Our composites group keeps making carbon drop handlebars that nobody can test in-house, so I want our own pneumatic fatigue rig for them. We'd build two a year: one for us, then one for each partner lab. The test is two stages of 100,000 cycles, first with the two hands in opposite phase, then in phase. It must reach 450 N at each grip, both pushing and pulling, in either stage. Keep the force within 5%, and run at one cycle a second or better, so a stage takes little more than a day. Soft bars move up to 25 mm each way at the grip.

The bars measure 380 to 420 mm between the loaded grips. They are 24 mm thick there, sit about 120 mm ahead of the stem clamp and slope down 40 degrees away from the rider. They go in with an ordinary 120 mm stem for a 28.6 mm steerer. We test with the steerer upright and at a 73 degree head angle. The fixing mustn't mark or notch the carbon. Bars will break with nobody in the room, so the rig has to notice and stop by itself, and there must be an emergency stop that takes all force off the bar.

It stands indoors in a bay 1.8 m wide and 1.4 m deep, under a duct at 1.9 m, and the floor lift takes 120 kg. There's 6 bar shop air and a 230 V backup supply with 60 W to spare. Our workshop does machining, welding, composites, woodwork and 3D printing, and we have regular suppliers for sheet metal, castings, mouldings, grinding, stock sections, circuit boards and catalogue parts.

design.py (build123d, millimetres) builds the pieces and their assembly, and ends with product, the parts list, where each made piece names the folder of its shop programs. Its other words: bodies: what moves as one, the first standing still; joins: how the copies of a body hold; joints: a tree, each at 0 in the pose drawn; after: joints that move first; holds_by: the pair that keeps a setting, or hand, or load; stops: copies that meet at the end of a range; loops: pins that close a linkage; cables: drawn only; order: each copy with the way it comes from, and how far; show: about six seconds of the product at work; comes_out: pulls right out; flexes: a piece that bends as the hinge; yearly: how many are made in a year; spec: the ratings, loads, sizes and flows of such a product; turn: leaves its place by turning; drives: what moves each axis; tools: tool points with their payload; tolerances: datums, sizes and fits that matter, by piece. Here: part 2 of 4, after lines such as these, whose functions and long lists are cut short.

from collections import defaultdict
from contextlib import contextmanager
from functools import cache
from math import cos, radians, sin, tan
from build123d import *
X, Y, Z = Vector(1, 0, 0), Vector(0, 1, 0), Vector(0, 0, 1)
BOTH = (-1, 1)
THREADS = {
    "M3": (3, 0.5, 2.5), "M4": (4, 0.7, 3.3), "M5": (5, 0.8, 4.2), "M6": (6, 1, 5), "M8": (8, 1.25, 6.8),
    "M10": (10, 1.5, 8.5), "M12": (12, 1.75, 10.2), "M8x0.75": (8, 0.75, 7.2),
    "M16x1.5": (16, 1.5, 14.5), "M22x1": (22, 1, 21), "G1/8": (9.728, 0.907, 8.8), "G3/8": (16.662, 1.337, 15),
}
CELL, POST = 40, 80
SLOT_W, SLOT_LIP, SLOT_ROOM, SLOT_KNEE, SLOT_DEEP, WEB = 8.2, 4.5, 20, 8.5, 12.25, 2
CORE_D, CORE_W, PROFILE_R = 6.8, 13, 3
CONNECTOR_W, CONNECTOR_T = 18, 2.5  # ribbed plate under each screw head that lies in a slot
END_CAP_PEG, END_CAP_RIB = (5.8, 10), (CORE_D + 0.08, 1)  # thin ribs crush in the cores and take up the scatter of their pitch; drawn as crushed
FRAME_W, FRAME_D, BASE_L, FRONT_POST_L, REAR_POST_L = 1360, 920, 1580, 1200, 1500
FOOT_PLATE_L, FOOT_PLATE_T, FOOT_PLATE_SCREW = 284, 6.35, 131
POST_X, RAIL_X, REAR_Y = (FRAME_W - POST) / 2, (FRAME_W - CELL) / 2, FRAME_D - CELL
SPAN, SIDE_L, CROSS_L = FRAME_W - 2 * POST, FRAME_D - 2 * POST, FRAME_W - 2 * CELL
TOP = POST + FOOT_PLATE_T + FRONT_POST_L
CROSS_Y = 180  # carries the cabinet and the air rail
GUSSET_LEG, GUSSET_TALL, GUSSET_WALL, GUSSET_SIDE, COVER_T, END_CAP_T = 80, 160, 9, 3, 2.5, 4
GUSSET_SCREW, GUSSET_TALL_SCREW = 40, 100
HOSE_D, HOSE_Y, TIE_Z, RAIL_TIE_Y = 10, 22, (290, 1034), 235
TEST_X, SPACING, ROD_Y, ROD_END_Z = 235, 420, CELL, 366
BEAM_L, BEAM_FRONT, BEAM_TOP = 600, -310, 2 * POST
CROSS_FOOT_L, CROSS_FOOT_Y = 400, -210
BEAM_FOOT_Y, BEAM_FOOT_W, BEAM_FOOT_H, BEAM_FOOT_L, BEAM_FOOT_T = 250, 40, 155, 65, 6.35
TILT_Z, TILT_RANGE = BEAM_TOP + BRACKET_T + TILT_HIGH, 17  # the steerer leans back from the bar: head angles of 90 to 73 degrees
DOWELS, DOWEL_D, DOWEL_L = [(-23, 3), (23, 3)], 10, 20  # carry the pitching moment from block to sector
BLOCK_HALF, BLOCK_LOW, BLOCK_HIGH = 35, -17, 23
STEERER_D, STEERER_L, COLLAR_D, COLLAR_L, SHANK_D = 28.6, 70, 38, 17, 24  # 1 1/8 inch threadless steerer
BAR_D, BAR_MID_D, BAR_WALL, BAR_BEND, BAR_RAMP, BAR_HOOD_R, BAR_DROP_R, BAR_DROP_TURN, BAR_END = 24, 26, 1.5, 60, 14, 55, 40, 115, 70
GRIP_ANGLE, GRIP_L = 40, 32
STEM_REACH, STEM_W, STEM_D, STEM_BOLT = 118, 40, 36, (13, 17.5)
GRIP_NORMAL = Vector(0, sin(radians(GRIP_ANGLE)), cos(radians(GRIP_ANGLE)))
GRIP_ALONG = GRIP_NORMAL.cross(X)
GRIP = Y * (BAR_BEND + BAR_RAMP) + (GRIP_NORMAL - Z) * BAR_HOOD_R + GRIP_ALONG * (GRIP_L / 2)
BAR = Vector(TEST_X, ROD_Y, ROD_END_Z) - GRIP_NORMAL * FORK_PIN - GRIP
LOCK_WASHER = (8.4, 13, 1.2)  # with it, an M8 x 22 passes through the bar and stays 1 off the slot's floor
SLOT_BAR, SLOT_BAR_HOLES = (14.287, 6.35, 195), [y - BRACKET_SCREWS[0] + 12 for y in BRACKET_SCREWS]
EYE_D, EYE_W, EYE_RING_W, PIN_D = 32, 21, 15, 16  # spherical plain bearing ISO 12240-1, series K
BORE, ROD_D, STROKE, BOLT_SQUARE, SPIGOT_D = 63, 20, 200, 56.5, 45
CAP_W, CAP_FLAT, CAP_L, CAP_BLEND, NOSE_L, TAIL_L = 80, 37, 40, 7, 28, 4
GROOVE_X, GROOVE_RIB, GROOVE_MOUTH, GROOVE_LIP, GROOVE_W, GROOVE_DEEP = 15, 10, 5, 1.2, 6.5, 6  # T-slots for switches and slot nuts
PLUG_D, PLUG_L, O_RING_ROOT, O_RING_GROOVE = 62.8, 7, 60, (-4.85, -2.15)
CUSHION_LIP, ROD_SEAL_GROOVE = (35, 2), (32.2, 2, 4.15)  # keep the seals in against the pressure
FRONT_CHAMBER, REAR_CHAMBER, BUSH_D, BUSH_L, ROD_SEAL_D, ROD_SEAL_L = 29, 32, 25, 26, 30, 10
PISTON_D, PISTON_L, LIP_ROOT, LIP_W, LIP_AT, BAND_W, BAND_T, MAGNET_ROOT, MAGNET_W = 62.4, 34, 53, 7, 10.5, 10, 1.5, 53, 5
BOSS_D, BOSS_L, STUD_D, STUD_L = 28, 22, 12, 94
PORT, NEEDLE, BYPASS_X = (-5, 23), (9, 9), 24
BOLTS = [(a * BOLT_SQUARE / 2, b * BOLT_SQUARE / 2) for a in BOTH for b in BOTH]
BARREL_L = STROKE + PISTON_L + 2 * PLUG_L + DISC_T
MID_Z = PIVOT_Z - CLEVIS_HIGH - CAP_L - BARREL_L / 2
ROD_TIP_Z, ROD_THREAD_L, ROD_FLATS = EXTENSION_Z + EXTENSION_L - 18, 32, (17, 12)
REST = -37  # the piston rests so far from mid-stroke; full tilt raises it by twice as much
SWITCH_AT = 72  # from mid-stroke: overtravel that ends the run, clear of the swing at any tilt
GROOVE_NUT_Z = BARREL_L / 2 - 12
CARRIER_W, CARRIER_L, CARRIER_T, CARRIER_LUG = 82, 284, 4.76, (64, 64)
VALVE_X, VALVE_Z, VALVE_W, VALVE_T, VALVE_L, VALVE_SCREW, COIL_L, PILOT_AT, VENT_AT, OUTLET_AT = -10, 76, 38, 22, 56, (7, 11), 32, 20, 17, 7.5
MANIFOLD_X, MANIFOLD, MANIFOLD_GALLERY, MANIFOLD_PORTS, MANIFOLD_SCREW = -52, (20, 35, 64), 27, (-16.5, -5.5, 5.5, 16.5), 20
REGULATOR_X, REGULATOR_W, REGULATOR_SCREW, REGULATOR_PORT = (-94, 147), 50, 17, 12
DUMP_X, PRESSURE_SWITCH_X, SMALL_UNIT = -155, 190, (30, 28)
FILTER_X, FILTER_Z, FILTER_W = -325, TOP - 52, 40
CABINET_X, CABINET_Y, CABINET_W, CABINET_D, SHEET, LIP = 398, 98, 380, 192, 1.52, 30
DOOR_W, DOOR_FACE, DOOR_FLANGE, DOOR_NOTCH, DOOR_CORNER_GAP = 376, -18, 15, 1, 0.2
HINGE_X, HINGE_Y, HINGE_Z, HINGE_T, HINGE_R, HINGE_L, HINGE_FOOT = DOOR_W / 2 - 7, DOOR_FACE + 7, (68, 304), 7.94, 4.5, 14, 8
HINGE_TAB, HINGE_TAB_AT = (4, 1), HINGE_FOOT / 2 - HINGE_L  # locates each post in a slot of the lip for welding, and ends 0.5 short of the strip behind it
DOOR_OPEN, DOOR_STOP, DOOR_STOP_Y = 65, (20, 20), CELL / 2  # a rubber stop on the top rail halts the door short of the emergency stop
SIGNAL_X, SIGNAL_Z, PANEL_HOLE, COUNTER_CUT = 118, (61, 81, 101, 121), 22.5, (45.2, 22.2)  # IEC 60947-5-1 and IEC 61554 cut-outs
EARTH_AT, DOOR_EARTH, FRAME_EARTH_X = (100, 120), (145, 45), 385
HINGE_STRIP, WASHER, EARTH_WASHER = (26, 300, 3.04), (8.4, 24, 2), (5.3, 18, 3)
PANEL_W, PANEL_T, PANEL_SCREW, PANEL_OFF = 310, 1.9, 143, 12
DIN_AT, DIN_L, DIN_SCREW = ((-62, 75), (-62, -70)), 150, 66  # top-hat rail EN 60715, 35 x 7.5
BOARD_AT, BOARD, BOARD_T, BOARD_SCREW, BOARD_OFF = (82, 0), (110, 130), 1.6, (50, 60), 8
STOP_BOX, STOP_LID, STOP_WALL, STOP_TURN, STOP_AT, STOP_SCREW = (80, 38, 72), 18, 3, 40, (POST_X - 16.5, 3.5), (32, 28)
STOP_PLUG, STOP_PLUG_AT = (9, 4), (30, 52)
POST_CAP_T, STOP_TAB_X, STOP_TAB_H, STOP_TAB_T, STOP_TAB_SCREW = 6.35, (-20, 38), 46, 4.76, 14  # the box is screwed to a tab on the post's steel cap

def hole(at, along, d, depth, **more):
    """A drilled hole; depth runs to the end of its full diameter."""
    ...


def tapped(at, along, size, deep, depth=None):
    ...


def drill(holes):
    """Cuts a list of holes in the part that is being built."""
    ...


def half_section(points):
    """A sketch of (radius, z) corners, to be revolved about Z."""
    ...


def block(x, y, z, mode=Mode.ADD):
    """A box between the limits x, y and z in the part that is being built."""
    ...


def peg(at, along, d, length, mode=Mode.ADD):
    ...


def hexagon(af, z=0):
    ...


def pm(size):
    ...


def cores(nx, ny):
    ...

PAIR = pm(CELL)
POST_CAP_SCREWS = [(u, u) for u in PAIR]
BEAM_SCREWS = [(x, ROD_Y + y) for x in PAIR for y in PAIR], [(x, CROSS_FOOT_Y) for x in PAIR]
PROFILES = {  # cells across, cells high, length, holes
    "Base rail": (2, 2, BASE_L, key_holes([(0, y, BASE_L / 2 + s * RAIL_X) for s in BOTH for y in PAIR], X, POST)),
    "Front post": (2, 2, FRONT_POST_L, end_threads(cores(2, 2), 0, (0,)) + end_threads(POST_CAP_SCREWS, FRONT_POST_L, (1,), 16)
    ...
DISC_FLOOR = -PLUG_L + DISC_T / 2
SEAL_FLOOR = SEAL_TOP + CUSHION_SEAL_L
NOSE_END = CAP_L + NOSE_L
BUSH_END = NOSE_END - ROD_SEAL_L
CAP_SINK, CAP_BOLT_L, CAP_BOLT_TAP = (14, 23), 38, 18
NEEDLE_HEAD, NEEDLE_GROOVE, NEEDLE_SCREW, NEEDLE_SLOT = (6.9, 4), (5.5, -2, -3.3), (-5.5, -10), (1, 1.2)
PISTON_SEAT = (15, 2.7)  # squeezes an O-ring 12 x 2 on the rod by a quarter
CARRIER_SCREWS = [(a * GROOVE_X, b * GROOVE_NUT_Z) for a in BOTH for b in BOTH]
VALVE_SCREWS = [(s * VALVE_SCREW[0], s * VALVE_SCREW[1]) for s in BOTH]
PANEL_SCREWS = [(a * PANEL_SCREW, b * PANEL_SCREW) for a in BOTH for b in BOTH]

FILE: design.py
def make_door_stop():
    with BuildPart() as part:
        peg((0, 0, 0), Z, *DOOR_STOP)
        fillet(part.edges().group_by(Axis.Z)[-1], 3)
        peg((0, 0, 0), -Z, 8, 10)
    return part.part


def hinge_outline(fixed):
    """About the pin: the fixed leaf turns back to the cabinet's lip, the door's leaf lies on the door's inner face."""
    r, inner = HINGE_R, DOOR_FACE + SHEET - HINGE_Y
    with BuildSketch() as leaf:
        Circle(r)
        if fixed:
            Polygon((0, -r), (0, r), (HINGE_FOOT - HINGE_L, r), (HINGE_FOOT - HINGE_L, -HINGE_Y), (-HINGE_L, -HINGE_Y), (-HINGE_L, -r), align=None)
            with Locations((HINGE_TAB_AT, -HINGE_Y)):
                Rectangle(*HINGE_TAB, align=(Align.CENTER, Align.MIN))
        else:
            Polygon((0, -r), (0, r), (-HINGE_L, r), (-HINGE_L, inner), (-2, inner), align=None)
    return leaf.sketch


HINGE_HOLES = {True: [hole((0, 0, HINGE_T), -Z, 3.8, HINGE_T + 2, ream=3.97, countersink=4.6)], False: [hole((0, 0, HINGE_T), -Z, 4.2, HINGE_T + 2)]}


def hinge_leaf(fixed):
    outline = hinge_outline(fixed)
    with BuildPart() as part:
        extrude(outline, HINGE_T, dir=Z)
        drill(HINGE_HOLES[fixed])
    return part.part


def make_hinge_post():
    return hinge_leaf(True)


def make_hinge_strip():
    """Stiffens the lip that carries the door."""
    with BuildPart() as part:
        with BuildSketch():
            RectangleRounded(*HINGE_STRIP[:2], 2)
        extrude(amount=HINGE_STRIP[2])
    return part.part


def make_hinge_eye():
    return hinge_leaf(False)


BOARD_SCREWS = [(a * BOARD_SCREW[0], b * BOARD_SCREW[1]) for a in BOTH for b in BOTH]
DIN_SCREWS = [(x + s * DIN_SCREW, y) for x, y in DIN_AT for s in BOTH]
PANEL_HOLES = ([(x, y, 5.5) for x, y in PANEL_SCREWS] + [(x, y, 5.4) for x, y in DIN_SCREWS]
               + [(BOARD_AT[0] + x, BOARD_AT[1] + y, 4.2) for x, y in BOARD_SCREWS])


def make_mounting_panel():
    with BuildPart() as part:
        with BuildSketch():
            RectangleRounded(PANEL_W, PANEL_W, 5)
        extrude(amount=PANEL_T)
        drill([hole((x, y, 0), Z, d, PANEL_T) for x, y, d in PANEL_HOLES])
    return part.part


def make_controller_board():
    with BuildPart() as part:
        with BuildSketch():
            Rectangle(*BOARD)
            with Locations(*BOARD_SCREWS):
                Circle(1.6, mode=Mode.SUBTRACT)
        extrude(amount=BOARD_T)
    return part.part


# ---------------------------------------------------------------- bracket of the emergency stop

POST_CAP_SINKS = [hole((x, y, POST_CAP_T), -Z, 9, POST_CAP_T, countersink=18) for x, y in POST_CAP_SCREWS]
STOP_FIXINGS = [(s * STOP_TAB_SCREW, STOP_BOX[2] / 2) for s in BOTH]
STOP_TAB_HOLES = [tapped((x, y, STOP_TAB_T), -Z, "M4", STOP_TAB_T + 2, STOP_TAB_T + 4) for x, y in STOP_FIXINGS]


def make_post_cap():
    with BuildPart() as part:
        with BuildSketch():
            RectangleRounded(POST, POST, PROFILE_R)
        extrude(amount=POST_CAP_T)
        drill(POST_CAP_SINKS)
    return part.part


def make_stop_tab():
    with BuildPart() as part:
        block(STOP_TAB_X, (0, STOP_TAB_H), (0, STOP_TAB_T))
        fillet(part.edges().filter_by(Axis.Z).group_by(Axis.Y)[-1], 3)
        drill(STOP_TAB_HOLES)
    return part.part


# ---------------------------------------------------------------- standard parts

def make_screw(standard, d, length):
    """Socket screws: ISO4762 cap, ISO7380 button, ISO10642 countersunk."""
    r, key = d / 2, {3: 2.5, 4: 3, 5: 4, 6: 5, 8: 6, 10: 8}[d]
    shank = [(0, -length), (r - 0.5, -length), (r, 0.5 - length)]
    with BuildPart() as part:
        if standard == "ISO4762":
            head, top = {4: 3.5, 5: 4.25, 8: 6.5, 10: 8}[d], d
            revolve(half_section(shank + [(r, 0), (head, 0), (head, 0.9 * d), (head - 0.08 * d, d), (0, d)]), Axis.Z)
        elif standard == "ISO7380":
            head, top, key = {3: 2.85, 4: 3.8, 5: 4.75, 8: 7, 10: 8.75}[d], 0.55 * d, 0.62 * d
            with BuildSketch(Plane.XZ):
                with BuildLine():
                    Polyline((0.4 * head, top), (0, top), *shank, (r, 0), (head, 0), (head, 0.15 * top))
                    RadiusArc((head, 0.15 * top), (0.4 * head, top), -1.1 * head)
                make_face()
            revolve(axis=Axis.Z)
        else:
            top, key = 0, 0.62 * d
            revolve(half_section(shank + [(r, -0.62 * d), (1.12 * d, 0), (0, 0)]), Axis.Z)
        extrude(hexagon(key, top), -0.38 * d, mode=Mode.SUBTRACT)
    return part.part


def make_nut(d, af, high, collar=0):
    with BuildPart() as part:
        extrude(hexagon(af), high)
        corner = af * 0.58
        revolve(half_section([(0, 0), (af / 2, 0), (corner, 0.06 * af), (corner, high - 0.06 * af), (af / 2, high), (0, high)]), Axis.Z, mode=Mode.INTERSECT)
        if collar:
            peg((0, 0, high), Z, 0.9 * af, collar)
        Hole(d / 2)
    return part.part


def make_ring(inner, outer, high, z=0):
    with BuildPart() as part:
        peg((0, 0, z), Z, outer, high)
        if inner:
            Hole(inner / 2)
    return part.part


def make_dowel(length):
    with BuildPart() as part:
        peg((0, 0, 0), Z, DOWEL_D, length)
        chamfer(part.edges().filter_by(GeomType.CIRCLE), 0.8)
    return part.part


def make_clinch_nut():
    with BuildPart() as part:
        revolve(half_section([(2, -0.9), (2.7, -0.9), (2.7, 0), (3.95, 0), (3.95, 2), (2, 2)]), Axis.Z)
    return part.part


def make_o_ring(bore, cord):
    with BuildPart() as part:
        Torus((bore + cord) / 2, cord / 2)
    return part.part


def make_e_clip():
    with BuildPart() as part:
        with BuildSketch():
            Circle(11.5)
            Circle(6, mode=Mode.SUBTRACT)
            Rectangle(12, 10.3, align=(Align.MIN, Align.CENTER), mode=Mode.SUBTRACT)
        extrude(amount=1.3)
    return part.part


def make_gland():
    with BuildPart() as part:
        revolve(half_section([(0, -8), (6, -8), (6, 5.5), (8.35, 5.5), (8.35, 16), (6, 22), (0, 22)]), Axis.Z)
        extrude(hexagon(15), 3.5)
        Hole(3.3)
    return part.part


# ---------------------------------------------------------------- bought frame parts

SLOT_NUT_L, SLOT_NUT_DEEP, SLOT_NUT_BALL = 20, 11, (4, 7)


def make_slot_nut(d, holes=(0,)):
    """Its spring ball presses on the slot's floor, so that it stays where it is put."""
    side = [(3.9, -1), (3.9, -SLOT_LIP), (8, -SLOT_LIP), (8, -8), (5, -SLOT_NUT_DEEP)]
    with BuildPart() as part:
        with BuildSketch(Plane.YZ):
            Polygon(*side, *[(-u, v) for u, v in reversed(side)], align=None)
        extrude(amount=max(holes) + SLOT_NUT_L / 2, both=True)
        with Locations((max(holes) + SLOT_NUT_BALL[1], 0, SLOT_NUT_BALL[0] / 2 - SLOT_DEEP)):
            Sphere(SLOT_NUT_BALL[0] / 2)
        with Locations(*[(x, 0) for x in holes]):
            Hole(d / 2)
    return part.part


def make_connector_plate():
    """Spreads the screw's force over both lips and locks its head; the ribs are drawn flat"""
    with BuildPart() as part:
        with BuildSketch():
            RectangleRounded(CONNECTOR_W, CONNECTOR_W, 2)
            Circle(4.1, mode=Mode.SUBTRACT)
        extrude(amount=CONNECTOR_T)
    return part.part


def gusset_screws(tall, wide):
    """Where each screw's axis meets the profile, and the way its head faces."""
    rows = PAIR if wide == POST else (0,)
    up = GUSSET_TALL_SCREW if tall == GUSSET_TALL else GUSSET_SCREW
    return [(Vector(GUSSET_SCREW, y, 0), Z) for y in rows] + [(Vector(0, y, up), X) for y in rows]


def slope_plane(tall):
    """On the middle of a gusset's open side: z out of it, x down the slope."""
    return Plane((GUSSET_LEG / 2, 0, tall / 2), (GUSSET_LEG, 0, -tall), (tall, 0, GUSSET_LEG))


def gusset_barbs(tall, wide, play):
    """The cover's two snap barbs, or with play the grooves that they catch in."""
    inner = wide / 2 - GUSSET_SIDE
    with Locations(slope_plane(tall)):
        with Locations(*[(0, s * (inner - 0.5), -COVER_T - 9) for s in BOTH]):
            Box(20 + play, 2 + play, 2 + play, mode=Mode.SUBTRACT if play else Mode.ADD)


def make_gusset(tall, wide):
    with BuildPart() as part:
        with BuildSketch(Plane.XZ):
            Polygon((0, 0), (GUSSET_LEG, 0), (0, tall), align=None)
        extrude(amount=wide / 2, both=True)
        split(bisect_by=slope_plane(tall).offset(-COVER_T), keep=Keep.BOTTOM)
        block((GUSSET_WALL, GUSSET_LEG), pm(wide - 2 * GUSSET_SIDE), (GUSSET_WALL, tall), Mode.SUBTRACT)
        gusset_barbs(tall, wide, 0.1)
        for at, way in gusset_screws(tall, wide):
            peg(at, way, 9, GUSSET_WALL, Mode.SUBTRACT)
    return part.part


def make_gusset_cover(tall, wide):
    plane = slope_plane(tall)
    with BuildPart() as part:
        with BuildSketch(Plane.XZ):
            Polygon((0, 0), (GUSSET_LEG, 0), (0, tall), align=None)
        extrude(amount=wide / 2, both=True)
        split(bisect_by=plane.offset(-COVER_T), keep=Keep.TOP)
        with Locations(plane):
            with Locations(*[(0, s * (wide / 2 - GUSSET_SIDE - 0.75), -COVER_T - 5) for s in BOTH]):
                Box(20, 1.5, 10)
        gusset_barbs(tall, wide, 0)
    return part.part


def make_end_cap(nx, ny):
    spots = cores(nx, ny)[1:3] if nx == 2 else cores(nx, ny)
    (d, length), (across, rib) = END_CAP_PEG, END_CAP_RIB
    with BuildPart() as part:
        with BuildSketch():
            RectangleRounded(nx * CELL, ny * CELL, PROFILE_R)
        extrude(amount=END_CAP_T)
        chamfer(part.edges().group_by(Axis.Z)[-1], 0.8)
        with BuildSketch():
            with Locations(*spots):
                Circle(d / 2)
                for turn in (0, 60, 120):
                    SlotOverall(across, rib, rotation=turn)
        extrude(amount=-length)
    return part.part


def make_cable_tie():
    """Round a post and the air hose."""
    half, hose = POST / 2, HOSE_Y - CELL
    with BuildSketch() as bundle:
        Polygon((-half, -half), (half, -half), (half + HOSE_D, hose - 3), (half + HOSE_D, hose + 3), (half, half), (-half, half), align=None)
        fillet(bundle.vertices(), PROFILE_R)
    with BuildPart() as part:
        extrude(offset(bundle.sketch, 1.2, mode=Mode.PRIVATE), 2.4, both=True)
        extrude(bundle.sketch, 2.4, both=True, mode=Mode.SUBTRACT)
        block(pm(8), (half, half + 5), pm(8))
    return part.part


def make_rail_tie():
    """Round a side rail."""
    with BuildPart() as part:
        with BuildSketch():
            RectangleRounded(CELL + 2.4, POST + 2.4, PROFILE_R + 1.2)
            RectangleRounded(CELL, POST, PROFILE_R, mode=Mode.SUBTRACT)
        extrude(amount=2.4, both=True)
        block((-CELL / 2 - 5, -CELL / 2), pm(8), pm(8))
    return part.part


LEVER_STUD = 40


def make_clamp_lever():
    with BuildPart() as part:
        revolve(half_section([(0, -LEVER_STUD), (4, -LEVER_STUD), (4, 0), (8, 0), (8, 8), (10.5, 9), (10, 28), (7, 31), (0, 31)]), Axis.Z)
        for x, z, w, h in ((4, 21, 16, 14), (50, 33, 12, 9), (94, 43, 14, 8)):
            with BuildSketch(Plane.YZ.offset(x)):
                with Locations((0, z)):
                    RectangleRounded(w, h, 3)
        loft()
    return part.part


# ---------------------------------------------------------------- bought bearings and seals

def make_ball(bore, d, wide):
    with BuildPart() as part:
        Sphere(d / 2)
        Box(d, d, wide, mode=Mode.INTERSECT)
        Hole(bore / 2)
    return part.part


EYE_BALL, ROD_END_BALL, ROD_END_L = 28.5, 19, 48


def make_eye_ring():
    with BuildPart() as part:
        Cylinder(EYE_D / 2, EYE_RING_W)
        Sphere(EYE_BALL / 2 + 0.02, mode=Mode.SUBTRACT)
    return part.part


def make_rod_end():
    with BuildPart() as part:
        peg((-5.25, 0, 0), X, 28, 10.5)
        peg((0, 0, 10), Z, 10, ROD_END_L - 10)
        Sphere(ROD_END_BALL / 2 + 0.02, mode=Mode.SUBTRACT)
    return part.part


def make_lip_seal(inner, outer, high):
    """A U-ring on z = 0, open toward +z."""
    a, b = inner / 2, outer / 2
    with BuildPart() as part:
        revolve(half_section([(a, 0), (b, 0), (b, high), (b - 1.2, high), (b - 1.8, high / 2), (a + 1.8, high / 2), (a + 1.2, high), (a, high)]), Axis.Z)
    return part.part


def make_rod_seal():
    """Its rim snaps into the groove in the cap's nose."""
    ring, (d, near, far) = make_lip_seal(ROD_D - 0.8, ROD_SEAL_D + 0.8, ROD_SEAL_L), ROD_SEAL_GROOVE
    with BuildPart() as part:
        add(ring)
        revolve(half_section([(ROD_SEAL_D / 2, near), (d / 2, near), (ROD_SEAL_D / 2, far)]), Axis.Z)
    return part.part


def make_guide_band():
    with BuildPart() as part:
        Cylinder(BORE / 2 - 0.04, BAND_W - 0.2)
        Hole(BORE / 2 - BAND_T)
        block((0, BORE), pm(2), pm(BAND_W), Mode.SUBTRACT)
    return part.part


# ---------------------------------------------------------------- bought air parts

def port(at, along, size, deep=8):
    return at, along, size, deep


def cut_ports(ports):
    for at, along, size, deep in ports:
        peg(at, along, THREADS[size][0], deep, Mode.SUBTRACT)


VALVE_PORTS = ([port((-VALVE_W / 2, y, VALVE_T / 2), X, "G1/8", 7) for y in (-VENT_AT, 0, VENT_AT)]
               + [port((VALVE_W / 2, s * OUTLET_AT, VALVE_T / 2), -X, "G1/8", 7) for s in BOTH]
               + [port((VALVE_W / 2, s * PILOT_AT, VALVE_T / 2), -X, "M5", 6) for s in BOTH])
VALVE_SINK, COIL_PLUG = 1, (20, 10, 14)


def make_valve():
    with BuildPart() as part:
        block(pm(VALVE_W), pm(VALVE_L), (0, VALVE_T))
        chamfer(part.edges().filter_by(Axis.Y).group_by(Axis.Z)[-1], 2)
        for y in pm(VALVE_L - 14):
            block(pm(VALVE_W), (y - 0.3, y + 0.3), (VALVE_T - 0.6, VALVE_T), Mode.SUBTRACT)
        cut_ports(VALVE_PORTS)
        for x, y in VALVE_SCREWS:
            peg((x, y, 0), Z, 4.5, VALVE_T, Mode.SUBTRACT)
            peg((x, y, VALVE_T), -Z, 8, VALVE_SINK, Mode.SUBTRACT)
    return part.part


def make_valve_coil():
    with BuildPart() as part:
        block(pm(VALVE_W), (0, 14), (-VALVE_T / 2, VALVE_T / 2))
        block(pm(VALVE_W - 5), (14, COIL_L), (1 - VALVE_T / 2, VALVE_T / 2 - 1))
        fillet(part.edges().filter_by(Axis.Y), 2)
        peg((0, 23, VALVE_T / 2 - 1), Z, 5, 1)
    return part.part


def make_coil_plug():
    with BuildPart() as part:
        block(pm(COIL_PLUG[0]), (0, COIL_PLUG[1]), pm(COIL_PLUG[2]))
        fillet(part.edges().filter_by(Axis.X), 2)
    return part.part


FITTINGS = {  # thread, its length, body, reach, tube
    "Straight fitting": ("G1/8", 5.5, 13, 20, 8), "Pilot fitting": ("M5", 4, 8, 12, 4), "Inlet fitting": ("G1/8", 5.5, 17, 24, HOSE_D),
    "Long elbow": ("G1/8", 5.5, 13, 42, 8), "Port elbow": ("G3/8", 8, 18, 18, 8), "Tee fitting": ("G1/8", 5.5, 13, 24, 8),
}
STRAIGHT_FITTINGS, ELBOW_ARM = ("Straight fitting", "Pilot fitting", "Inlet fitting"), 20


def make_fitting(name):
    size, thread, body, reach, tube = FITTINGS[name]
    with BuildPart() as part:
        peg((0, 0, 0), -Z, THREADS[size][0], thread)
        extrude(hexagon(body), 5)
        peg((0, 0, 5), Z, body - 1, reach - 5)
        peg((0, 0, -thread), Z, 0.7 * tube, thread + reach, Mode.SUBTRACT)
        if name in STRAIGHT_FITTINGS:
            peg((0, 0, reach - 3), Z, body, 1.5)
            peg((0, 0, reach), -Z, tube, 0.6 * reach, Mode.SUBTRACT)
        else:
            back = ELBOW_ARM if name == "Tee fitting" else 7
            peg((-back, 0, reach), X, 14, ELBOW_ARM + back)
            peg((ELBOW_ARM, 0, reach), -X, tube, 2 * ELBOW_ARM if name == "Tee fitting" else ELBOW_ARM + 3, Mode.SUBTRACT)
            peg((0, 0, 0), Z, 0.7 * tube, reach, Mode.SUBTRACT)
    return part.part


THROTTLE_NUT, THROTTLE_KNOB = (26, 3), (15, 8)


def make_port_elbow():
    """A banjo with a one-way throttle: air goes in freely and leaves past the needle, which brakes the rod when a bar breaks."""
    elbow, (_, _, body, reach, _), (seat, nut), (d, high) = make_fitting("Port elbow"), FITTINGS["Port elbow"], THROTTLE_NUT, THROTTLE_KNOB
    with BuildPart() as part:
        add(elbow)
        peg((0, 0, reach + 4.5), Z, body - 1, seat - reach - 4.5)
        extrude(hexagon(11, seat), nut)
        peg((0, 0, seat + nut), Z, d, high)
        with Locations((0, 0, seat + nut + high / 2)):
            with PolarLocations(d / 2, 16):
                Box(1, 1, high, mode=Mode.SUBTRACT)
    return part.part


def make_blanking_plug():
    with BuildPart() as part:
        peg((0, 0, 0), -Z, THREADS["G1/8"][0], 5.5)
        peg((0, 0, 0), Z, 14, 3)
        extrude(hexagon(5, 3), -4, mode=Mode.SUBTRACT)
    return part.part


def make_silencer():
    with BuildPart() as part:
        peg((0, 0, 0), -Z, THREADS["G1/8"][0], 5.5)
        extrude(hexagon(13), 4)
        revolve(half_section([(0, 4), (5.5, 4), (4.5, 22), (0, 22)]), Axis.Z)
        peg((0, 0, -5.5), Z, 6, 24, Mode.SUBTRACT)
    return part.part


REGULATOR_LOW, REGULATOR_HIGH, REGULATOR_HEAD = -24, 36, (70, 80)
REGULATOR_PORTS = ([port((s * REGULATOR_W / 2, REGULATOR_PORT, 28), X * -s, "G1/8") for s in BOTH] + [port((0, REGULATOR_LOW, 28), Y, "G1/8")])


def make_regulator():
    with BuildPart() as part:
        block(pm(REGULATOR_W), (REGULATOR_LOW, REGULATOR_HIGH), (0, REGULATOR_W))
        chamfer(part.edges().filter_by(Axis.Y), 2)
        for x in (-9, 0, 9):
            block((x - 1, x + 1), (REGULATOR_LOW, REGULATOR_HIGH), (REGULATOR_W - 1, REGULATOR_W), Mode.SUBTRACT)
        cut_ports(REGULATOR_PORTS)
        for s in BOTH:
            peg((s * REGULATOR_SCREW, 0, 0), Z, 5.5, REGULATOR_W, Mode.SUBTRACT)
    return part.part


def make_regulator_head():
    deep, high = REGULATOR_HEAD
    with BuildPart() as part:
        block(pm(REGULATOR_W - 2), (0, high), (0, deep))
        fillet(part.edges().filter_by(Axis.Y), 3)
        block(pm(REGULATOR_W - 12), (12, high - 24), (deep - 1.5, deep), Mode.SUBTRACT)
        block(pm(REGULATOR_W - 12), (high - 19, high - 6), (deep - 0.8, deep), Mode.SUBTRACT)
        block((-6, 20), (high, high + 16), (10, 36))
        peg((7, high + 8, 36), Z, 6, 1.5)
        peg((-6, high + 8, 23), -X, 11, 8)
    return part.part


SMALL_BASE, SMALL_HEAD = (2, 27), (27, 68)
SMALL_PORT = (12, SMALL_UNIT[1] / 2)
DUMP_PORTS = [port((s * SMALL_UNIT[0] / 2, *SMALL_PORT), X * -s, "G1/8", 7) for s in BOTH] + [port((0, SMALL_BASE[0], SMALL_PORT[1]), Y, "G1/8", 7)]


def make_small_base(ports):
    with BuildPart() as part:
        block(pm(SMALL_UNIT[0]), SMALL_BASE, (0, SMALL_UNIT[1]))
        for x in pm(14):
            peg((x, 9, SMALL_UNIT[1]), Z, 8, 3)
        cut_ports(ports)
        peg((0, CELL / 2, 0), Z, 5.5, SMALL_UNIT[1], Mode.SUBTRACT)
        peg((0, CELL / 2, SMALL_UNIT[1]), -Z, 10, 3, Mode.SUBTRACT)
    return part.part


def make_small_head():
    with BuildPart() as part:
        block(pm(SMALL_UNIT[0] - 2), SMALL_HEAD, (0, SMALL_UNIT[1]))
        fillet(part.edges().filter_by(Axis.Y), 2)
    return part.part


FILTER_EAR, FILTER_UP = 29, TOP - CELL / 2 - FILTER_Z
FILTER_PORTS = [port((s * FILTER_W / 2, 0, FILTER_W / 2 + 3), X * -s, "G1/8") for s in BOTH] + [port((0, 0, FILTER_W + 3), -Z, "G1/8")]


def make_filter_regulator():
    with BuildPart() as part:
        block(pm(FILTER_W), (-22, 20), (3, FILTER_W + 3))
        fillet(part.edges().filter_by(Axis.Y), 5)
        peg((0, -22, FILTER_W / 2 + 3), -Y, FILTER_W - 1, 14)
        block(pm(FILTER_W - 10), (-20, FILTER_UP), (0, 3))
        block(pm(2 * FILTER_EAR + 16), (FILTER_UP - 8, FILTER_UP + 8), (0, 3))
        cut_ports(FILTER_PORTS)
        for s in BOTH:
            peg((s * FILTER_EAR, FILTER_UP, 0), Z, 5.5, 3, Mode.SUBTRACT)
    return part.part


def make_filter_knob():
    with BuildPart() as part:
        revolve(half_section([(0, 0), (17, 0), (17, 8), (15, 9), (15.5, 20), (14.5, 50), (12, 53), (0, 53)]), Axis.Z)
        with Locations((0, 0, 38)):
            with PolarLocations(16, 12):
                Cylinder(1.8, 32, mode=Mode.SUBTRACT)
    return part.part


def make_filter_bowl():
    with BuildPart() as part:
        revolve(half_section([(14, 0), (16, 0), (15, 42), (9, 50), (4, 51), (4, 60), (0, 60), (0, 48), (8, 48), (13, 41)]), Axis.Z)
    return part.part


def make_gauge():
    with BuildPart() as part:
        revolve(half_section([(0, -6), (THREADS["G1/8"][0] / 2, -6), (THREADS["G1/8"][0] / 2, 0), (7, 0), (7, 6), (19, 7), (20, 26), (17, 26), (17, 23), (0, 23)]), Axis.Z)
    return part.part


# ---------------------------------------------------------------- bought electric parts

PANEL_THREAD, PANEL_BODY = 14, 42


def panel_barrel():
    """The threaded barrel and contact housing of a 22 mm panel device."""
    peg((0, 0, 0), -Z, 22, PANEL_THREAD)
    peg((0, 0, -PANEL_THREAD), -Z, 20, PANEL_BODY - PANEL_THREAD)


def make_lamp():
    with BuildPart() as part:
        peg((0, 0, 0), Z, 29, 12)
        fillet(part.edges().group_by(Axis.Z)[-1], 6)
        panel_barrel()
    return part.part


def make_bezel():
    with BuildPart() as part:
        revolve(half_section([(0, 0), (14.5, 0), (14.5, 6), (12, 10), (5.05, 10), (5.05, 2), (0, 2)]), Axis.Z)
        panel_barrel()
    return part.part


def make_selector_grip():
    with BuildPart() as part:
        block(pm(26), pm(7), (10.1, 24))
        fillet(part.edges().filter_by(Axis.Y).group_by(Axis.Z)[-1], 4)
        peg((0, 0, 2), Z, 10, 9)
    return part.part


def make_set_point_knob():
    with BuildPart() as part:
        revolve(half_section([(0, 2), (5, 2), (5, 10.1), (10, 10.1), (9, 24), (0, 24)]), Axis.Z)
    return part.part


KEY, KEY_PITCH, KEY_TRAVEL = (25, 22), 28, 2


def make_double_key():
    with BuildPart() as part:
        with BuildSketch():
            RectangleRounded(30, 55, 4)
        extrude(amount=7)
        with Locations((0, 0, 7)):
            with GridLocations(0, KEY_PITCH, 1, 2):
                Box(KEY[0] + 0.2, KEY[1] + 0.2, 4 * KEY_TRAVEL, mode=Mode.SUBTRACT)
        panel_barrel()
    return part.part


def make_key(side, high):
    with BuildPart() as part:
        block(pm(KEY[0]), [side * KEY_PITCH / 2 + y for y in pm(KEY[1])], (7 - KEY_TRAVEL, high))
        fillet(part.edges().filter_by(Axis.Z), 2)
    return part.part


def make_signal_lamp():
    with BuildPart() as part:
        revolve(half_section([(0, -22), (3, -22), (3, -12), (4, -12), (4, 0), (5.75, 0), (5.75, 2), (2.5, 5), (0, 5.5)]), Axis.Z)
    return part.part


def make_counter():
    with BuildPart() as part:
        block(pm(48), pm(24), (0, 4))
        block(pm(34), (-3, 8), (3.4, 4), Mode.SUBTRACT)
        block(pm(14), (-9, -5.5), (4, 4.8))
        block(pm(45), pm(22), (-PANEL_BODY, 0))
        block(pm(46.4), pm(8), (-SHEET - 3, -SHEET))
    return part.part


LOCK_L = 16


def make_lock_housing():
    with BuildPart() as part:
        with BuildSketch():
            RectangleRounded(34, 38, 3)
        extrude(amount=5, taper=15)
        peg((0, 0, 0), -Z, 22, LOCK_L)
        peg((0, 0, 5), -Z, 14.2, 12, Mode.SUBTRACT)
        Hole(4.05)
    return part.part


LOCK_BEHIND, CAM_T, CAM_SQUARE = DOOR_FACE - SHEET - 0.1, 3, 5.5


def make_lock_insert():
    with BuildPart() as part:
        peg((0, 0, -7), Z, 14, 5)
        peg((0, 0, LOCK_BEHIND), Z, 8, -2 - LOCK_BEHIND)
        block(pm(13), pm(2.5), (-2, 3))
        block(pm(CAM_SQUARE), pm(CAM_SQUARE), (LOCK_BEHIND - CAM_T + 0.3, LOCK_BEHIND))
        peg((0, 0, LOCK_BEHIND - CAM_T), Z, 4, 12, Mode.SUBTRACT)
    return part.part


def make_lock_cam():
    with BuildPart() as part:
        block((-24, 8), pm(16), (-CAM_T, 0))
        fillet(part.edges().filter_by(Axis.Z), 4)
        with BuildSketch(Plane.YZ.offset(-8)):  # ramps draw the door onto its seal
            for s in BOTH:
                Polygon((s * 2, 0), (s * 8, 0), (s * 8, 0.4 - CAM_T), align=None)
        extrude(amount=16, dir=-X, mode=Mode.SUBTRACT)
        Box(CAM_SQUARE + 0.1, CAM_SQUARE + 0.1, 4 * CAM_T, mode=Mode.SUBTRACT)
    return part.part


DIN_HIGH = 7.5


def make_din_rail():
    side = [(13.5, 0), (13.5, DIN_HIGH - 1), (17.5, DIN_HIGH - 1), (17.5, DIN_HIGH), (12.5, DIN_HIGH), (12.5, 1)]
    with BuildPart() as part:
        with BuildSketch(Plane.YZ):
            Polygon(*side, *[(-u, v) for u, v in reversed(side)], align=None)
        extrude(amount=DIN_L / 2, both=True)
        with Locations(*[(s * DIN_SCREW, 0) for s in BOTH]):
            Hole(2.25)
    return part.part


DIN_UNITS = {  # rail, place along it, width, height, depth
    "Breaker": (0, -42, 36, 85, 68), "Power supply": (0, 3, 40, 90, 100), "Safety relay": (0, 44, 22.5, 99, 110), "Terminal strip": (1, 0, 100, 48, 42),
}


def make_din_unit(name):
    _, _, wide, high, deep = DIN_UNITS[name]
    with BuildPart() as part:
        block(pm(wide), pm(high), (DIN_HIGH, DIN_HIGH + 0.7 * deep))
        block(pm(wide), pm(high / 2), (DIN_HIGH, DIN_HIGH + deep))
        block(pm(wide), pm(39), (DIN_HIGH - 3, DIN_HIGH))
        block(pm(wide), pm(35), (DIN_HIGH - 1, DIN_HIGH), Mode.SUBTRACT)
        block(pm(wide), pm(33.8), (0, DIN_HIGH - 1), Mode.SUBTRACT)
        poles = int(wide // 8)
        with Locations((0, 0, DIN_HIGH + 0.7 * deep)):
            with GridLocations(7, 0.75 * high, poles, 2):
                Cylinder(2, 6, mode=Mode.SUBTRACT)
    return part.part


JUNCTION, JUNCTION_TOP, JUNCTION_SINK = (42, 22, 60), 36, 2


def make_junction_box():
    with BuildPart() as part:
        block(pm(JUNCTION[0]), (JUNCTION_TOP - JUNCTION[2], JUNCTION_TOP), (0, JUNCTION[1]))
        fillet(part.edges().filter_by(Axis.Z), 3)
        with Locations(*[(s * GROOVE_X, 0, JUNCTION[1]) for s in BOTH]):
            CounterBoreHole(2.25, 4, JUNCTION_SINK)
    return part.part


def groove_slider(length):
    """The T-section that runs in the barrel's slots, under z = 0."""
    block(pm(GROOVE_W - 0.3), pm(length), (0.4 - GROOVE_DEEP, -GROOVE_LIP))
    block(pm(GROOVE_MOUTH - 0.2), pm(length), (-GROOVE_LIP, -0.2))


REED_L, REED_SCREW = 30, (12, 5)


def make_reed_switch():
    """Its set screw bears on the slot's floor and clamps it under the lips."""
    with BuildPart() as part:
        groove_slider(REED_L)
        with Locations((0, REED_SCREW[0])):
            Hole(1.5)
    return part.part


def make_set_screw():
    with BuildPart() as part:
        revolve(half_section([(0, 0), (1.5, 0), (1.5, 0.5 - REED_SCREW[1]), (1, -REED_SCREW[1]), (0, -REED_SCREW[1])]), Axis.Z)
        extrude(hexagon(1.5), -2, mode=Mode.SUBTRACT)
    return part.part


def make_groove_nut():
    with BuildPart() as part:
        groove_slider(12)
        with Locations((0, 4, 1 - GROOVE_DEEP)):
            Sphere(1)
        Hole(2)
    return part.part


def make_mains_plug():
    with BuildPart() as part:
        revolve(half_section([(0, 0), (5, 0), (7, 18), (15, 26), (18.5, 32), (18.5, 50), (0, 50)]), Axis.Z)
        for x in pm(19):
            peg((x, 0, 50), Z, 4.8, 19)
    return part.part


STOP_SCREWS = [(a * STOP_SCREW[0], STOP_BOX[2] / 2 + b * STOP_SCREW[1]) for a in BOTH for b in BOTH]
STOP_GLAND = (-STOP_BOX[0] / 2, STOP_BOX[1] / 2, STOP_BOX[2] / 2)
STOP_PORTS = [port((x, 0, z), Y, "M4", 14) for x, z in STOP_SCREWS]


def stop_shell(y0, y1, room):
    wide, _, high = STOP_BOX
    with BuildPart() as part:
        block(pm(wide), (y0, y1), (0, high))
        fillet(part.edges().filter_by(Axis.Y), 5)
        block(pm(wide - 2 * STOP_WALL), room, (STOP_WALL, high - STOP_WALL), Mode.SUBTRACT)
        for x, z in STOP_SCREWS:
            block((x - 5.5, x + 5.5), room, (z - 5.5, z + 5.5))
    return part.part


def make_stop_box():
    shell = stop_shell(0, STOP_BOX[1], (0, STOP_BOX[1] - STOP_WALL))
    with BuildPart() as part:
        add(shell)
        cut_ports(STOP_PORTS)
        peg(STOP_GLAND, X, 12.2, STOP_WALL, Mode.SUBTRACT)
        peg((STOP_GLAND[0], *STOP_PLUG_AT), X, STOP_PLUG[0] - 3, STOP_WALL, Mode.SUBTRACT)
        for x, z in STOP_FIXINGS:
            peg((x, STOP_BOX[1], z), -Y, 4.5, STOP_WALL, Mode.SUBTRACT)
    return part.part


def make_blind_plug():
    with BuildPart() as part:
        peg((0, 0, 0), Z, *STOP_PLUG)
        fillet(part.edges().group_by(Axis.Z)[-1], 1.5)
        peg((0, 0, 0), -Z, STOP_PLUG[0] - 2.92, STOP_WALL)
    return part.part


def make_stop_lid():
    shell = stop_shell(-STOP_LID, 0, (STOP_WALL - STOP_LID, 0))
    with BuildPart() as part:
        add(shell)
        peg((0, -STOP_LID, STOP_BOX[2] / 2), Y, PANEL_HOLE, STOP_WALL, Mode.SUBTRACT)
        for x, z in STOP_SCREWS:
            peg((x, 0, z), -Y, 4.5, STOP_LID, Mode.SUBTRACT)
            peg((x, -STOP_LID, z), Y, 8, 4, Mode.SUBTRACT)
    return part.part


def make_stop_switch():
    with BuildPart() as part:
        peg((0, 0, 0), Z, 30, 13)
        panel_barrel()
        peg((0, 0, 13), -Z, 16.2, 12, Mode.SUBTRACT)
    return part.part


def make_stop_button():
    with BuildPart() as part:
        peg((0, 0, 18), Z, 36, 15)
        fillet(part.edges().group_by(Axis.Z)[-1], 5)
        peg((0, 0, 6), Z, 16, 12)
    return part.part

# ---------------------------------------------------------------- specimen

def make_bar_half(side):
    """From the stem's clamp outward; the carbon tube bends here."""
    x, straight = side * SPACING / 2, side * (SPACING / 2 - BAR_BEND)
    grip = GRIP + X * x
    down = GRIP_NORMAL.rotate(Axis.X, -BAR_DROP_TURN)
    heel = grip + GRIP_ALONG * (GRIP_L / 2) + (down - GRIP_NORMAL) * BAR_DROP_R
    with BuildPart() as part:
        with BuildLine() as path:
            Line((side * STEM_W / 2, 0, 0), (straight, 0, 0))
            TangentArc((straight, 0, 0), (x, BAR_BEND, 0), tangent=X * side)
            Line((x, BAR_BEND, 0), (x, BAR_BEND + BAR_RAMP, 0))
            TangentArc((x, BAR_BEND + BAR_RAMP, 0), grip - GRIP_ALONG * (GRIP_L / 2), tangent=Y)
            Line(grip - GRIP_ALONG * (GRIP_L / 2), grip + GRIP_ALONG * (GRIP_L / 2))
            TangentArc(grip + GRIP_ALONG * (GRIP_L / 2), heel, tangent=GRIP_ALONG)
            Line(heel, heel + down.cross(X) * BAR_END)
        with BuildSketch(Plane.YZ.offset(side * STEM_W / 2)):
            Circle(BAR_D / 2)
            Circle(BAR_D / 2 - BAR_WALL, mode=Mode.SUBTRACT)
        sweep(path=path.wire())
        with BuildSketch():
            Polygon(*[(side * (STEM_W / 2 + u), r) for u, r in ((0, BAR_D / 2 - 1), (0, BAR_MID_D / 2), (30, BAR_MID_D / 2), (70, BAR_D / 2 - 0.3), (70, BAR_D / 2 - 1))], align=None)
        revolve(axis=Axis.X)
    return part.part


STEM_LOW = TILT_Z + BLOCK_HIGH + COLLAR_L - BAR.Z
STEM_BOLTS = [(a * STEM_BOLT[0], b * STEM_BOLT[1]) for a in BOTH for b in BOTH]
PINCH_BOLTS = [(-STEM_REACH - 19.5, STEM_LOW + z) for z in (10, 30)]
STEM_PORTS = [port((x, -0.5, z), -Y, "M5", 12) for x, z in STEM_BOLTS] + [port((-1, y, z), -X, "M5", 9) for y, z in PINCH_BOLTS]


def make_stem():
    root = Vector(0, -STEM_REACH, STEM_LOW + STEM_W / 2)
    with BuildPart() as part:
        peg((0, -STEM_REACH, STEM_LOW), Z, STEM_D, STEM_W)
        peg(root, -root, 31, root.length)
        peg((-STEM_W / 2, 0, 0), X, STEM_D - 2, STEM_W)
        for x, z in STEM_BOLTS:
            peg((x, 0, z), -Y, 9, 14)
        for y, z in PINCH_BOLTS:
            peg((-10, y, z), X, 9.5, 18)
            peg((8, y, z), X, 9.5, 12, Mode.SUBTRACT)
            peg((0, y, z), X, 5.5, 8, Mode.SUBTRACT)
        block(pm(2 * STEM_W), (-0.5, STEM_W), pm(2 * STEM_W), Mode.SUBTRACT)
        block(pm(2), (-STEM_REACH - STEM_D, -STEM_REACH), (STEM_LOW, STEM_LOW + STEM_W), Mode.SUBTRACT)
        peg((0, -STEM_REACH, STEM_LOW - 1), Z, STEERER_D - 0.04, STEM_W + 5, Mode.SUBTRACT)
        peg(root * 0.8, -root, 26, 0.8 * root.length - 18, Mode.SUBTRACT)
        peg((-STEM_W / 2, 0, 0), X, BAR_MID_D, STEM_W, Mode.SUBTRACT)
        peg((0, 0, 0), root, 18, 30, Mode.SUBTRACT)
        cut_ports(STEM_PORTS)
    return part.part


def make_stem_plate():
    with BuildPart() as part:
        peg((-STEM_W / 2, 0, 0), X, STEM_D - 2, STEM_W)
        for x, z in STEM_BOLTS:
            peg((x, 0, z), Y, 9, 8)
            peg((x, 8, z), Y, 9, 12, Mode.SUBTRACT)
            peg((x, 0, z), Y, 5.5, 8, Mode.SUBTRACT)
        block(pm(2 * STEM_W), (-STEM_W, 0.5), pm(2 * STEM_W), Mode.SUBTRACT)
        peg((-STEM_W / 2, 0, 0), X, BAR_MID_D, STEM_W, Mode.SUBTRACT)
    return part.part


# ---------------------------------------------------------------- where each copy goes, and in what order

SCREW_KINDS = {"Cap screw": "ISO4762", "Button screw": "ISO7380", "Countersunk screw": "ISO10642"}


class Rig:
    """Collects the copies' places, their bodies and joins, and the steps of assembly."""

    def __init__(self):
        self.places, self.bodies, self.joins, self.steps = defaultdict(list), defaultdict(list), [], []
        self.body, self.frame, self.groups, self.reach = "frame", Location(), defaultdict(int), 2

    def point(self, at):
        return (self.frame * Pos(Vector(at))).position

    def way(self, along):
        return self.point(along) - self.frame.position

    def place(self, name, at=(0, 0, 0), z=Z, x=None, body=None):
        x = x if x is not None else X if abs(Vector(z).dot(X)) < 0.01 else Z.cross(Vector(z))
        self.places[name].append(self.frame * Plane(Vector(at), x, z).location)
        copy = f"{name}-{len(self.places[name])}"
        self.bodies[body or self.body].append(copy)
        return copy

    def where(self, copy):
        name, _, number = copy.rpartition("-")
        return Plane(self.places[name][int(number) - 1])

    def step(self, copies, come, travel=80, **more):
        self.steps.append({"put": copies, "from": list(self.way(come)), "travel": travel, **more})
        return copies

    def put(self, name, at=(0, 0, 0), z=Z, x=None, come=None, travel=80, join=None, **more):
        copy = self.place(name, at, z, x)
        self.step([copy], z if come is None else come, travel, **more)
        if join:
            self.joins.append([copy, *join])
        return copy

    def screws(self, name, spots, z):
        return self.step([self.place(name, at, z) for at in spots], z, int(name.rpartition("x")[2]) + self.reach)

    @contextmanager
    def from_afar(self, reach):
        """Screws that sit in a pocket start this far out."""
        before, self.reach = self.reach, reach
        yield
        self.reach = before

    def through_door(self, copies, lift, aside=0):
        """Lifted off the cabinet's floor, moved clear of the lips, then out of its front."""
        self.steps.append({"put": copies, "path": [[0, 0, lift], *[[aside, 0, 0]] * bool(aside), [0, -CABINET_D, 0]]})

    @contextmanager
    def at(self, origin, z=Z, x=X):
        before, self.frame = self.frame, self.frame * Plane(Vector(origin), x, z).location
        yield
        self.frame = before

    @contextmanager
    def on(self, body):
        before, self.body = self.body, body
        yield
        self.body = before

    @contextmanager
    def group(self, name, come, travel=80, path=None):
        """What is put inside is built aside first, then brought to its place."""
        self.groups[name] += 1
        name, outer, self.steps = f"{name} {self.groups[name]}", self.steps, []
        yield
        outer.append({"group": name, "steps": self.steps})
        self.steps = outer
        self.steps.append({"put": ["@" + name], "path": path}) if path else self.step(["@" + name], come, travel)

    def order(self, steps=None):
        steps = [s for s in (self.steps if steps is None else steps) if s.get("put", True)]
        steps = [{"group": s["group"], "steps": self.order(s["steps"])} if "group" in s else s for s in steps]
        first = next(k for k, s in enumerate(steps) if "put" in s)
        return steps[:first] + [{"put": steps[first]["put"]}] + steps[first + 1:]


rig = Rig()
key = {}  # copies that joints, drives and tubes refer to


def connector(screw, at, way):
    """A button screw with its captive plate, which lies behind the lips of the profile that stands on this face."""
    with rig.group("connector", way, 25), rig.at(Vector(at) + way * SLOT_LIP, way, X if abs(way.X) < 0.5 else Y):
        rig.put(screw, (0, 0, CONNECTOR_T))
        rig.put("Connector plate", come=-Z, travel=30)


class Profile:
    """A placed profile; its slot nuts slide in from its far end before anything else goes on."""

    def __init__(self, name, at, along, x=None):
        self.along, self.length = along, PROFILES[name][2]
        self.copy = rig.put(name, at, along, x)
        self.loose = rig.step([], along, self.length)

    def nuts(self, spots, face, size="M8"):
        self.loose += [rig.place(f"Slot nut {size}", at, face, self.along) for at in spots]

    def slot_bars(self, spots, face):
        """Bars in the slots of this face, each with its first hole under one of the spots."""
        back = face * (SLOT_LIP + SLOT_BAR[1] / 2) + self.along * SLOT_BAR_HOLES[0]
        return [rig.place("Slot bar", Vector(at) - back, self.along, face.cross(self.along)) for at in spots]

    def bolt(self, screw, spots, face, thick):
        """Screws through a piece of that thickness into nuts in the slots of this face."""
        self.nuts(spots, face, screw.split()[-1].partition("x")[0])
        return rig.screws(screw, [Vector(at) + face * thick for at in spots], face)

    def connectors(self, spots=None):
        """Button screws in the tapped cores; their heads run in the slots of the profile that each end meets."""
        plane, (nx, ny, _, _) = rig.where(self.copy), PROFILES[self.copy.rpartition("-")[0]]
        for z, way in ((0, -self.along), (self.length, self.along)):
            for x, y in spots or cores(nx, ny):
                connector("Button screw M8x25", plane.from_local_coords((x, y, z)), way)

    def carry(self, spots):
        """Button screws whose heads run in the slots of a profile that lies on this one."""
        self.nuts(spots, Z)
        for at in spots:
            connector("Button screw M8x16", at, Z)

    def cap(self, name, end):
        plane = rig.where(self.copy)
        return rig.put(name, plane.origin + self.along * (end * self.length), self.along * (2 * end - 1), plane.x_dir, join=(self.copy, "press"))


def gusset(size, corner, leg, up, lying, standing, packing=0):
    """A gusset in the corner of two profiles: its short leg runs along leg on lying, its other along up on standing."""
    tall, wide = (GUSSET_TALL, POST) if size == "Large" else (GUSSET_LEG, CELL)
    plane = Plane(corner, leg, up)
    slope = plane.from_local_coords(slope_plane(tall).z_dir) - plane.origin
    body = rig.put(f"{size} gusset", corner, up, leg, come=slope)
    spots = [plane.from_local_coords(at) for at, _ in gusset_screws(tall, wide)]
    half = len(spots) // 2
    with rig.from_afar(tall):
        lying.bolt("Cap screw M8x25" if packing else "Cap screw M8x20", [at - up * packing for at in spots[:half]], up, GUSSET_WALL + packing)
        standing.bolt("Cap screw M8x20", spots[half:], leg, GUSSET_WALL)
    rig.put(f"{size} gusset cover", corner, up, leg, come=slope, travel=20, join=(body, "snap"))
    return body


def build_frame():
    with rig.group("base rail", Z):
        base = Profile("Base rail", (-BASE_L / 2, CELL, CELL), X, Y)
    front, rear, low, high = {}, {}, {}, {}
    for s in BOTH:
        with rig.group("front post", Z):
            front[s] = Profile("Front post", (s * POST_X, CELL, POST + FOOT_PLATE_T), Z, X * s)
            rig.put("Foot plate", (s * POST_X, CELL, POST), come=-Z)
            rig.screws("Countersunk screw M8x20", [(s * POST_X + x, CELL + y, POST) for x, y in cores(2, 2)], -Z)
        for e in BOTH:
            gusset("Large", (s * POST_X + e * CELL, CELL, POST + FOOT_PLATE_T), X * e, Z, base, front[s], FOOT_PLATE_T)
        base.bolt("Button screw M8x16", [(s * POST_X + e * FOOT_PLATE_SCREW, CELL + y, POST) for e in BOTH for y in PAIR], Z, FOOT_PLATE_T)
        with rig.group("low side rail", X * s, 200):
            low[s] = Profile("Low side rail", (s * RAIL_X, POST, CELL), Y, -X)
            low[s].connectors()
        with rig.group("rear post", Z, 120):
            rear[s] = Profile("Rear post", (s * POST_X, REAR_Y, 0), Z, X * s)
        gusset("Small", (s * RAIL_X, FRAME_D - POST, POST), -Y, Z, low[s], rear[s])
    with rig.group("rear rail", Y):
        back = Profile("Rear rail", (-SPAN / 2, FRAME_D - CELL / 2, CELL / 2), X, Y)
    with rig.group("top frame", Z, 340):
        cross = Profile("Cross rail", (-CROSS_L / 2, CROSS_Y, TOP - CELL), X, Y)
        cross.connectors()
        for s in BOTH:
            with rig.group("top side rail", Y, 200):
                high[s] = Profile("Top side rail", (s * RAIL_X, POST, TOP - CELL), Y, -X)
            high[s].connectors()
    with rig.group("top rail", Z, 120):
        top = Profile("Top rail", (-SPAN / 2, CELL, TOP - CELL), X, Y)
        top.connectors([(x, CELL / 2) for x in PAIR])
    for s in BOTH:
        key["top gusset", s] = gusset("Large", (s * SPAN / 2, CELL, TOP - POST), X * -s, -Z, top, front[s])
        gusset("Small", (s * RAIL_X, FRAME_D - POST, TOP - POST), -Y, -Z, high[s], rear[s])
        gusset("Small", (s * SPAN / 2, FRAME_D - CELL / 2, CELL), X * -s, Z, back, rear[s])
        rear[s].cap("End cap 80x80", 1)
    front[-1].cap("End cap 80x80", 1)
    for z in TIE_Z:
        rig.steps.append({"put": [tie := rig.place("Cable tie", (-POST_X, CELL, z))], "in_place": "tied"})
        rig.joins.append([tie, front[-1].copy, "tie"])
    rig.steps.append({"put": [tie := rig.place("Rail tie", (RAIL_X, RAIL_TIE_Y, TOP - CELL), Y)], "in_place": "tied"})
    rig.joins.append([tie, high[1].copy, "tie"])
    key["frame earth"] = rig.put("Contact washer", earth := (FRAME_EARTH_X, CROSS_Y - CELL / 2, TOP - POST), -Z)
    cross.bolt("Button screw M5x12", [earth], -Z, EARTH_WASHER[2])
    return base, top, cross


def build_beam(base):
    base.loose += [rig.place("Double slot nut", (TEST_X, ROD_Y + y, POST)) for y in PAIR]
    for x, y in BEAM_SCREWS[0]:
        connector("Button screw M8x16", (TEST_X + x, y, POST), Z)
    with rig.group("fixture beam", -Y, 400):
        beam = Profile("Fixture beam", (TEST_X, BEAM_FRONT, BEAM_TOP - CELL), Y, -X)
    with rig.group("cross foot", -Y, 140):
        foot = Profile("Cross foot", (TEST_X - CROSS_FOOT_L / 2, CROSS_FOOT_Y, CELL), X, Y)
        foot.carry([(TEST_X + x, y, POST) for x, y in BEAM_SCREWS[1]])
        for end in (0, 1):
            foot.cap("End cap 40x80", end)
    for s in BOTH:
        rig.put("Beam foot", (TEST_X + s * CELL, BEAM_FOOT_Y, 0), Z, X * s, come=X * s)
        beam.bolt("Button screw M8x16", [(TEST_X + s * CELL, BEAM_FOOT_Y, BEAM_TOP - CELL + z) for z in PAIR], X * s, BEAM_FOOT_T)
    return beam


def locked_screws(spots, face):
    """Screws that the test load shakes sit on ribbed safety washers."""
    rig.step([rig.place("Lock washer", at, face) for at in spots], face, 10)
    rig.screws("Cap screw M8x22", [Vector(at) + face * LOCK_WASHER[2] for at in spots], face)


def fitting(name, at, out, arm=None):
    return rig.put(name, at, out, arm, travel=12)


def rod_parts(side):
    parts = [rig.place("Piston rod", (0, 0, ROD_TIP_Z))]
    with rig.at((0, 0, MID_Z + REST)):
        key["piston", side] = rig.place("Piston")
        parts += [key["piston", side], rig.place("Magnet ring"), rig.place("Guide band"), rig.place("Piston O-ring", (0, 0, PISTON_L / 2 - PISTON_SEAT[1] / 2)),
                  rig.place("Lock nut M12", (0, 0, PISTON_L / 2 + BOSS_L))]
        for s in BOTH:
            parts += [rig.place("Lip ring", (0, 0, s * (LIP_AT - LIP_W / 2)), Z * s), rig.place("Cushion boss", (0, 0, s * PISTON_L / 2), Z * s)]
    return parts


def cap_parts(name, side):
    """The cushion seal opens toward the piston: it holds the trapped air, and lets the port's air pass."""
    key[name, "disc", side] = rig.place("Cushion disc", (0, 0, DISC_FLOOR), -Z)
    parts = [rig.place(name), key[name, "disc", side], rig.place("Cushion seal", (0, 0, SEAL_FLOOR), -Z), rig.place("Cap O-ring", (0, 0, sum(O_RING_GROOVE) / 2))]
    rig.joins.append([parts[1], parts[0], "glue"])
    parts += [rig.place("Cap bolt", (u, v, CAP_L - CAP_SINK[1])) for u, v in BOLTS]
    if name == "Front cap":
        parts += [rig.place("Rod bush", (0, 0, BUSH_END - BUSH_L)), rig.place("Rod seal", (0, 0, NOSE_END), -Z)]
    with rig.at((CAP_FLAT, *NEEDLE), X, Y):
        return parts + [rig.place("Cushion needle"), rig.place("Needle O-ring", (0, 0, sum(NEEDLE_GROOVE[1:]) / 2))]


def at_cap(end, side):
    return rig.at((0, 0, MID_Z + end * BARREL_L / 2), Z * end, X * side)


def build_bare_cylinder(side):
    """The cylinder as it is bought; then what slides into its T-slots, and its two throttles."""
    key["barrel", side] = rig.place("Barrel", (0, 0, MID_Z - BARREL_L / 2))
    with rig.on(f"{HANDS[side]} rod"):
        unit = [key["barrel", side], *rod_parts(side)]
    for end, name in zip(BOTH, CAPS):
        with at_cap(end, side):
            unit += cap_parts(name, side)
    rig.step(unit, Z)
    for s in BOTH:
        with rig.group("reed switch", Z, BARREL_L + CAP_L), rig.at((GROOVE_X, CAP_W / 2, MID_Z + s * SWITCH_AT), Y, -X):
            key["reed", side, s] = rig.put("Reed switch")
            rig.put("Set screw M3x5", (0, REED_SCREW[0], REED_SCREW[1] - GROOVE_DEEP), travel=8)
    nuts = [rig.place("Groove nut", (x, -CAP_W / 2, MID_Z + z), -Y) for x, z in CARRIER_SCREWS]
    rig.step(nuts + [rig.place("Groove nut", (s * GROOVE_X, CAP_W / 2, MID_Z + GROOVE_NUT_Z), Y) for s in BOTH], Z, BARREL_L + CAP_L)
    for end in BOTH:
        with at_cap(end, side):
            key["port", side, end] = fitting("Port elbow", (CAP_FLAT, *PORT), X, Vector(0, -0.6 * side * end, -0.8))


def build_valves(side):
    """On the carrier: x points away from the rig's middle, z to the front; the left one is the right one turned over."""
    with rig.group("valve carrier", Z):
        rig.put("Valve carrier")
        with rig.group("manifold", Z), rig.at((MANIFOLD_X, 0, CARRIER_T)):
            rig.put("Pilot manifold")
            key["manifold", side] = fitting("Straight fitting", (0, side * MANIFOLD[2] / 2, MANIFOLD_GALLERY), Y * side)
            fitting("Blanking plug", (0, -side * MANIFOLD[2] / 2, MANIFOLD_GALLERY), Y * -side)
            key["pilot feeds", side] = [fitting("Pilot fitting", (MANIFOLD[0] / 2, y, MANIFOLD_GALLERY), X) for y in MANIFOLD_PORTS]
        rig.screws("Button screw M4x12", [(MANIFOLD_X, s * MANIFOLD_SCREW, 0) for s in BOTH], -Z)
    rig.screws("Countersunk screw M4x10", [(x, y, CARRIER_T) for x, y in CARRIER_SCREWS], Z)
    for end in BOTH:
        up = end * side
        with rig.at((VALVE_X, end * VALVE_Z, CARRIER_T)):
            with rig.group("valve", None, path=[[side * 20, 0, 0], [0, -80, 0]]):
                valve = [rig.place("Valve")]
                for s in BOTH:
                    valve.append(rig.place("Valve coil", (0, s * VALVE_L / 2, VALVE_T / 2), Z, X * s))
                    valve.append(rig.place("Coil plug", (0, s * (VALVE_L / 2 + COIL_L), VALVE_T / 2), Z, X * s))
                    key["coil", side, up, s * side] = valve[-1]
                rig.step(valve, Z)
                key["feed", side, up] = fitting("Long elbow", (-VALVE_W / 2, 0, VALVE_T / 2), -X, Y * side)
                key["work", side, up] = fitting("Long elbow", (VALVE_W / 2, end * OUTLET_AT, VALVE_T / 2), X, Vector(0, end * 0.8, -0.6))
                fitting("Straight fitting", (-VALVE_W / 2, end * VENT_AT, VALVE_T / 2), -X)  # exhaust; the throttle sits at the cylinder's port
                for s, y in zip(BOTH, (VENT_AT, OUTLET_AT)):  # the second outlet and its exhaust are not used
                    fitting("Blanking plug", (s * VALVE_W / 2, -end * y, VALVE_T / 2), X * s)
                for s in BOTH:
                    key["pilot", side, end, s] = fitting("Pilot fitting", (VALVE_W / 2, s * PILOT_AT, VALVE_T / 2), X)
            rig.screws("Cap screw M4x25", [(x, y, VALVE_T - VALVE_SINK) for x, y in VALVE_SCREWS], Z)
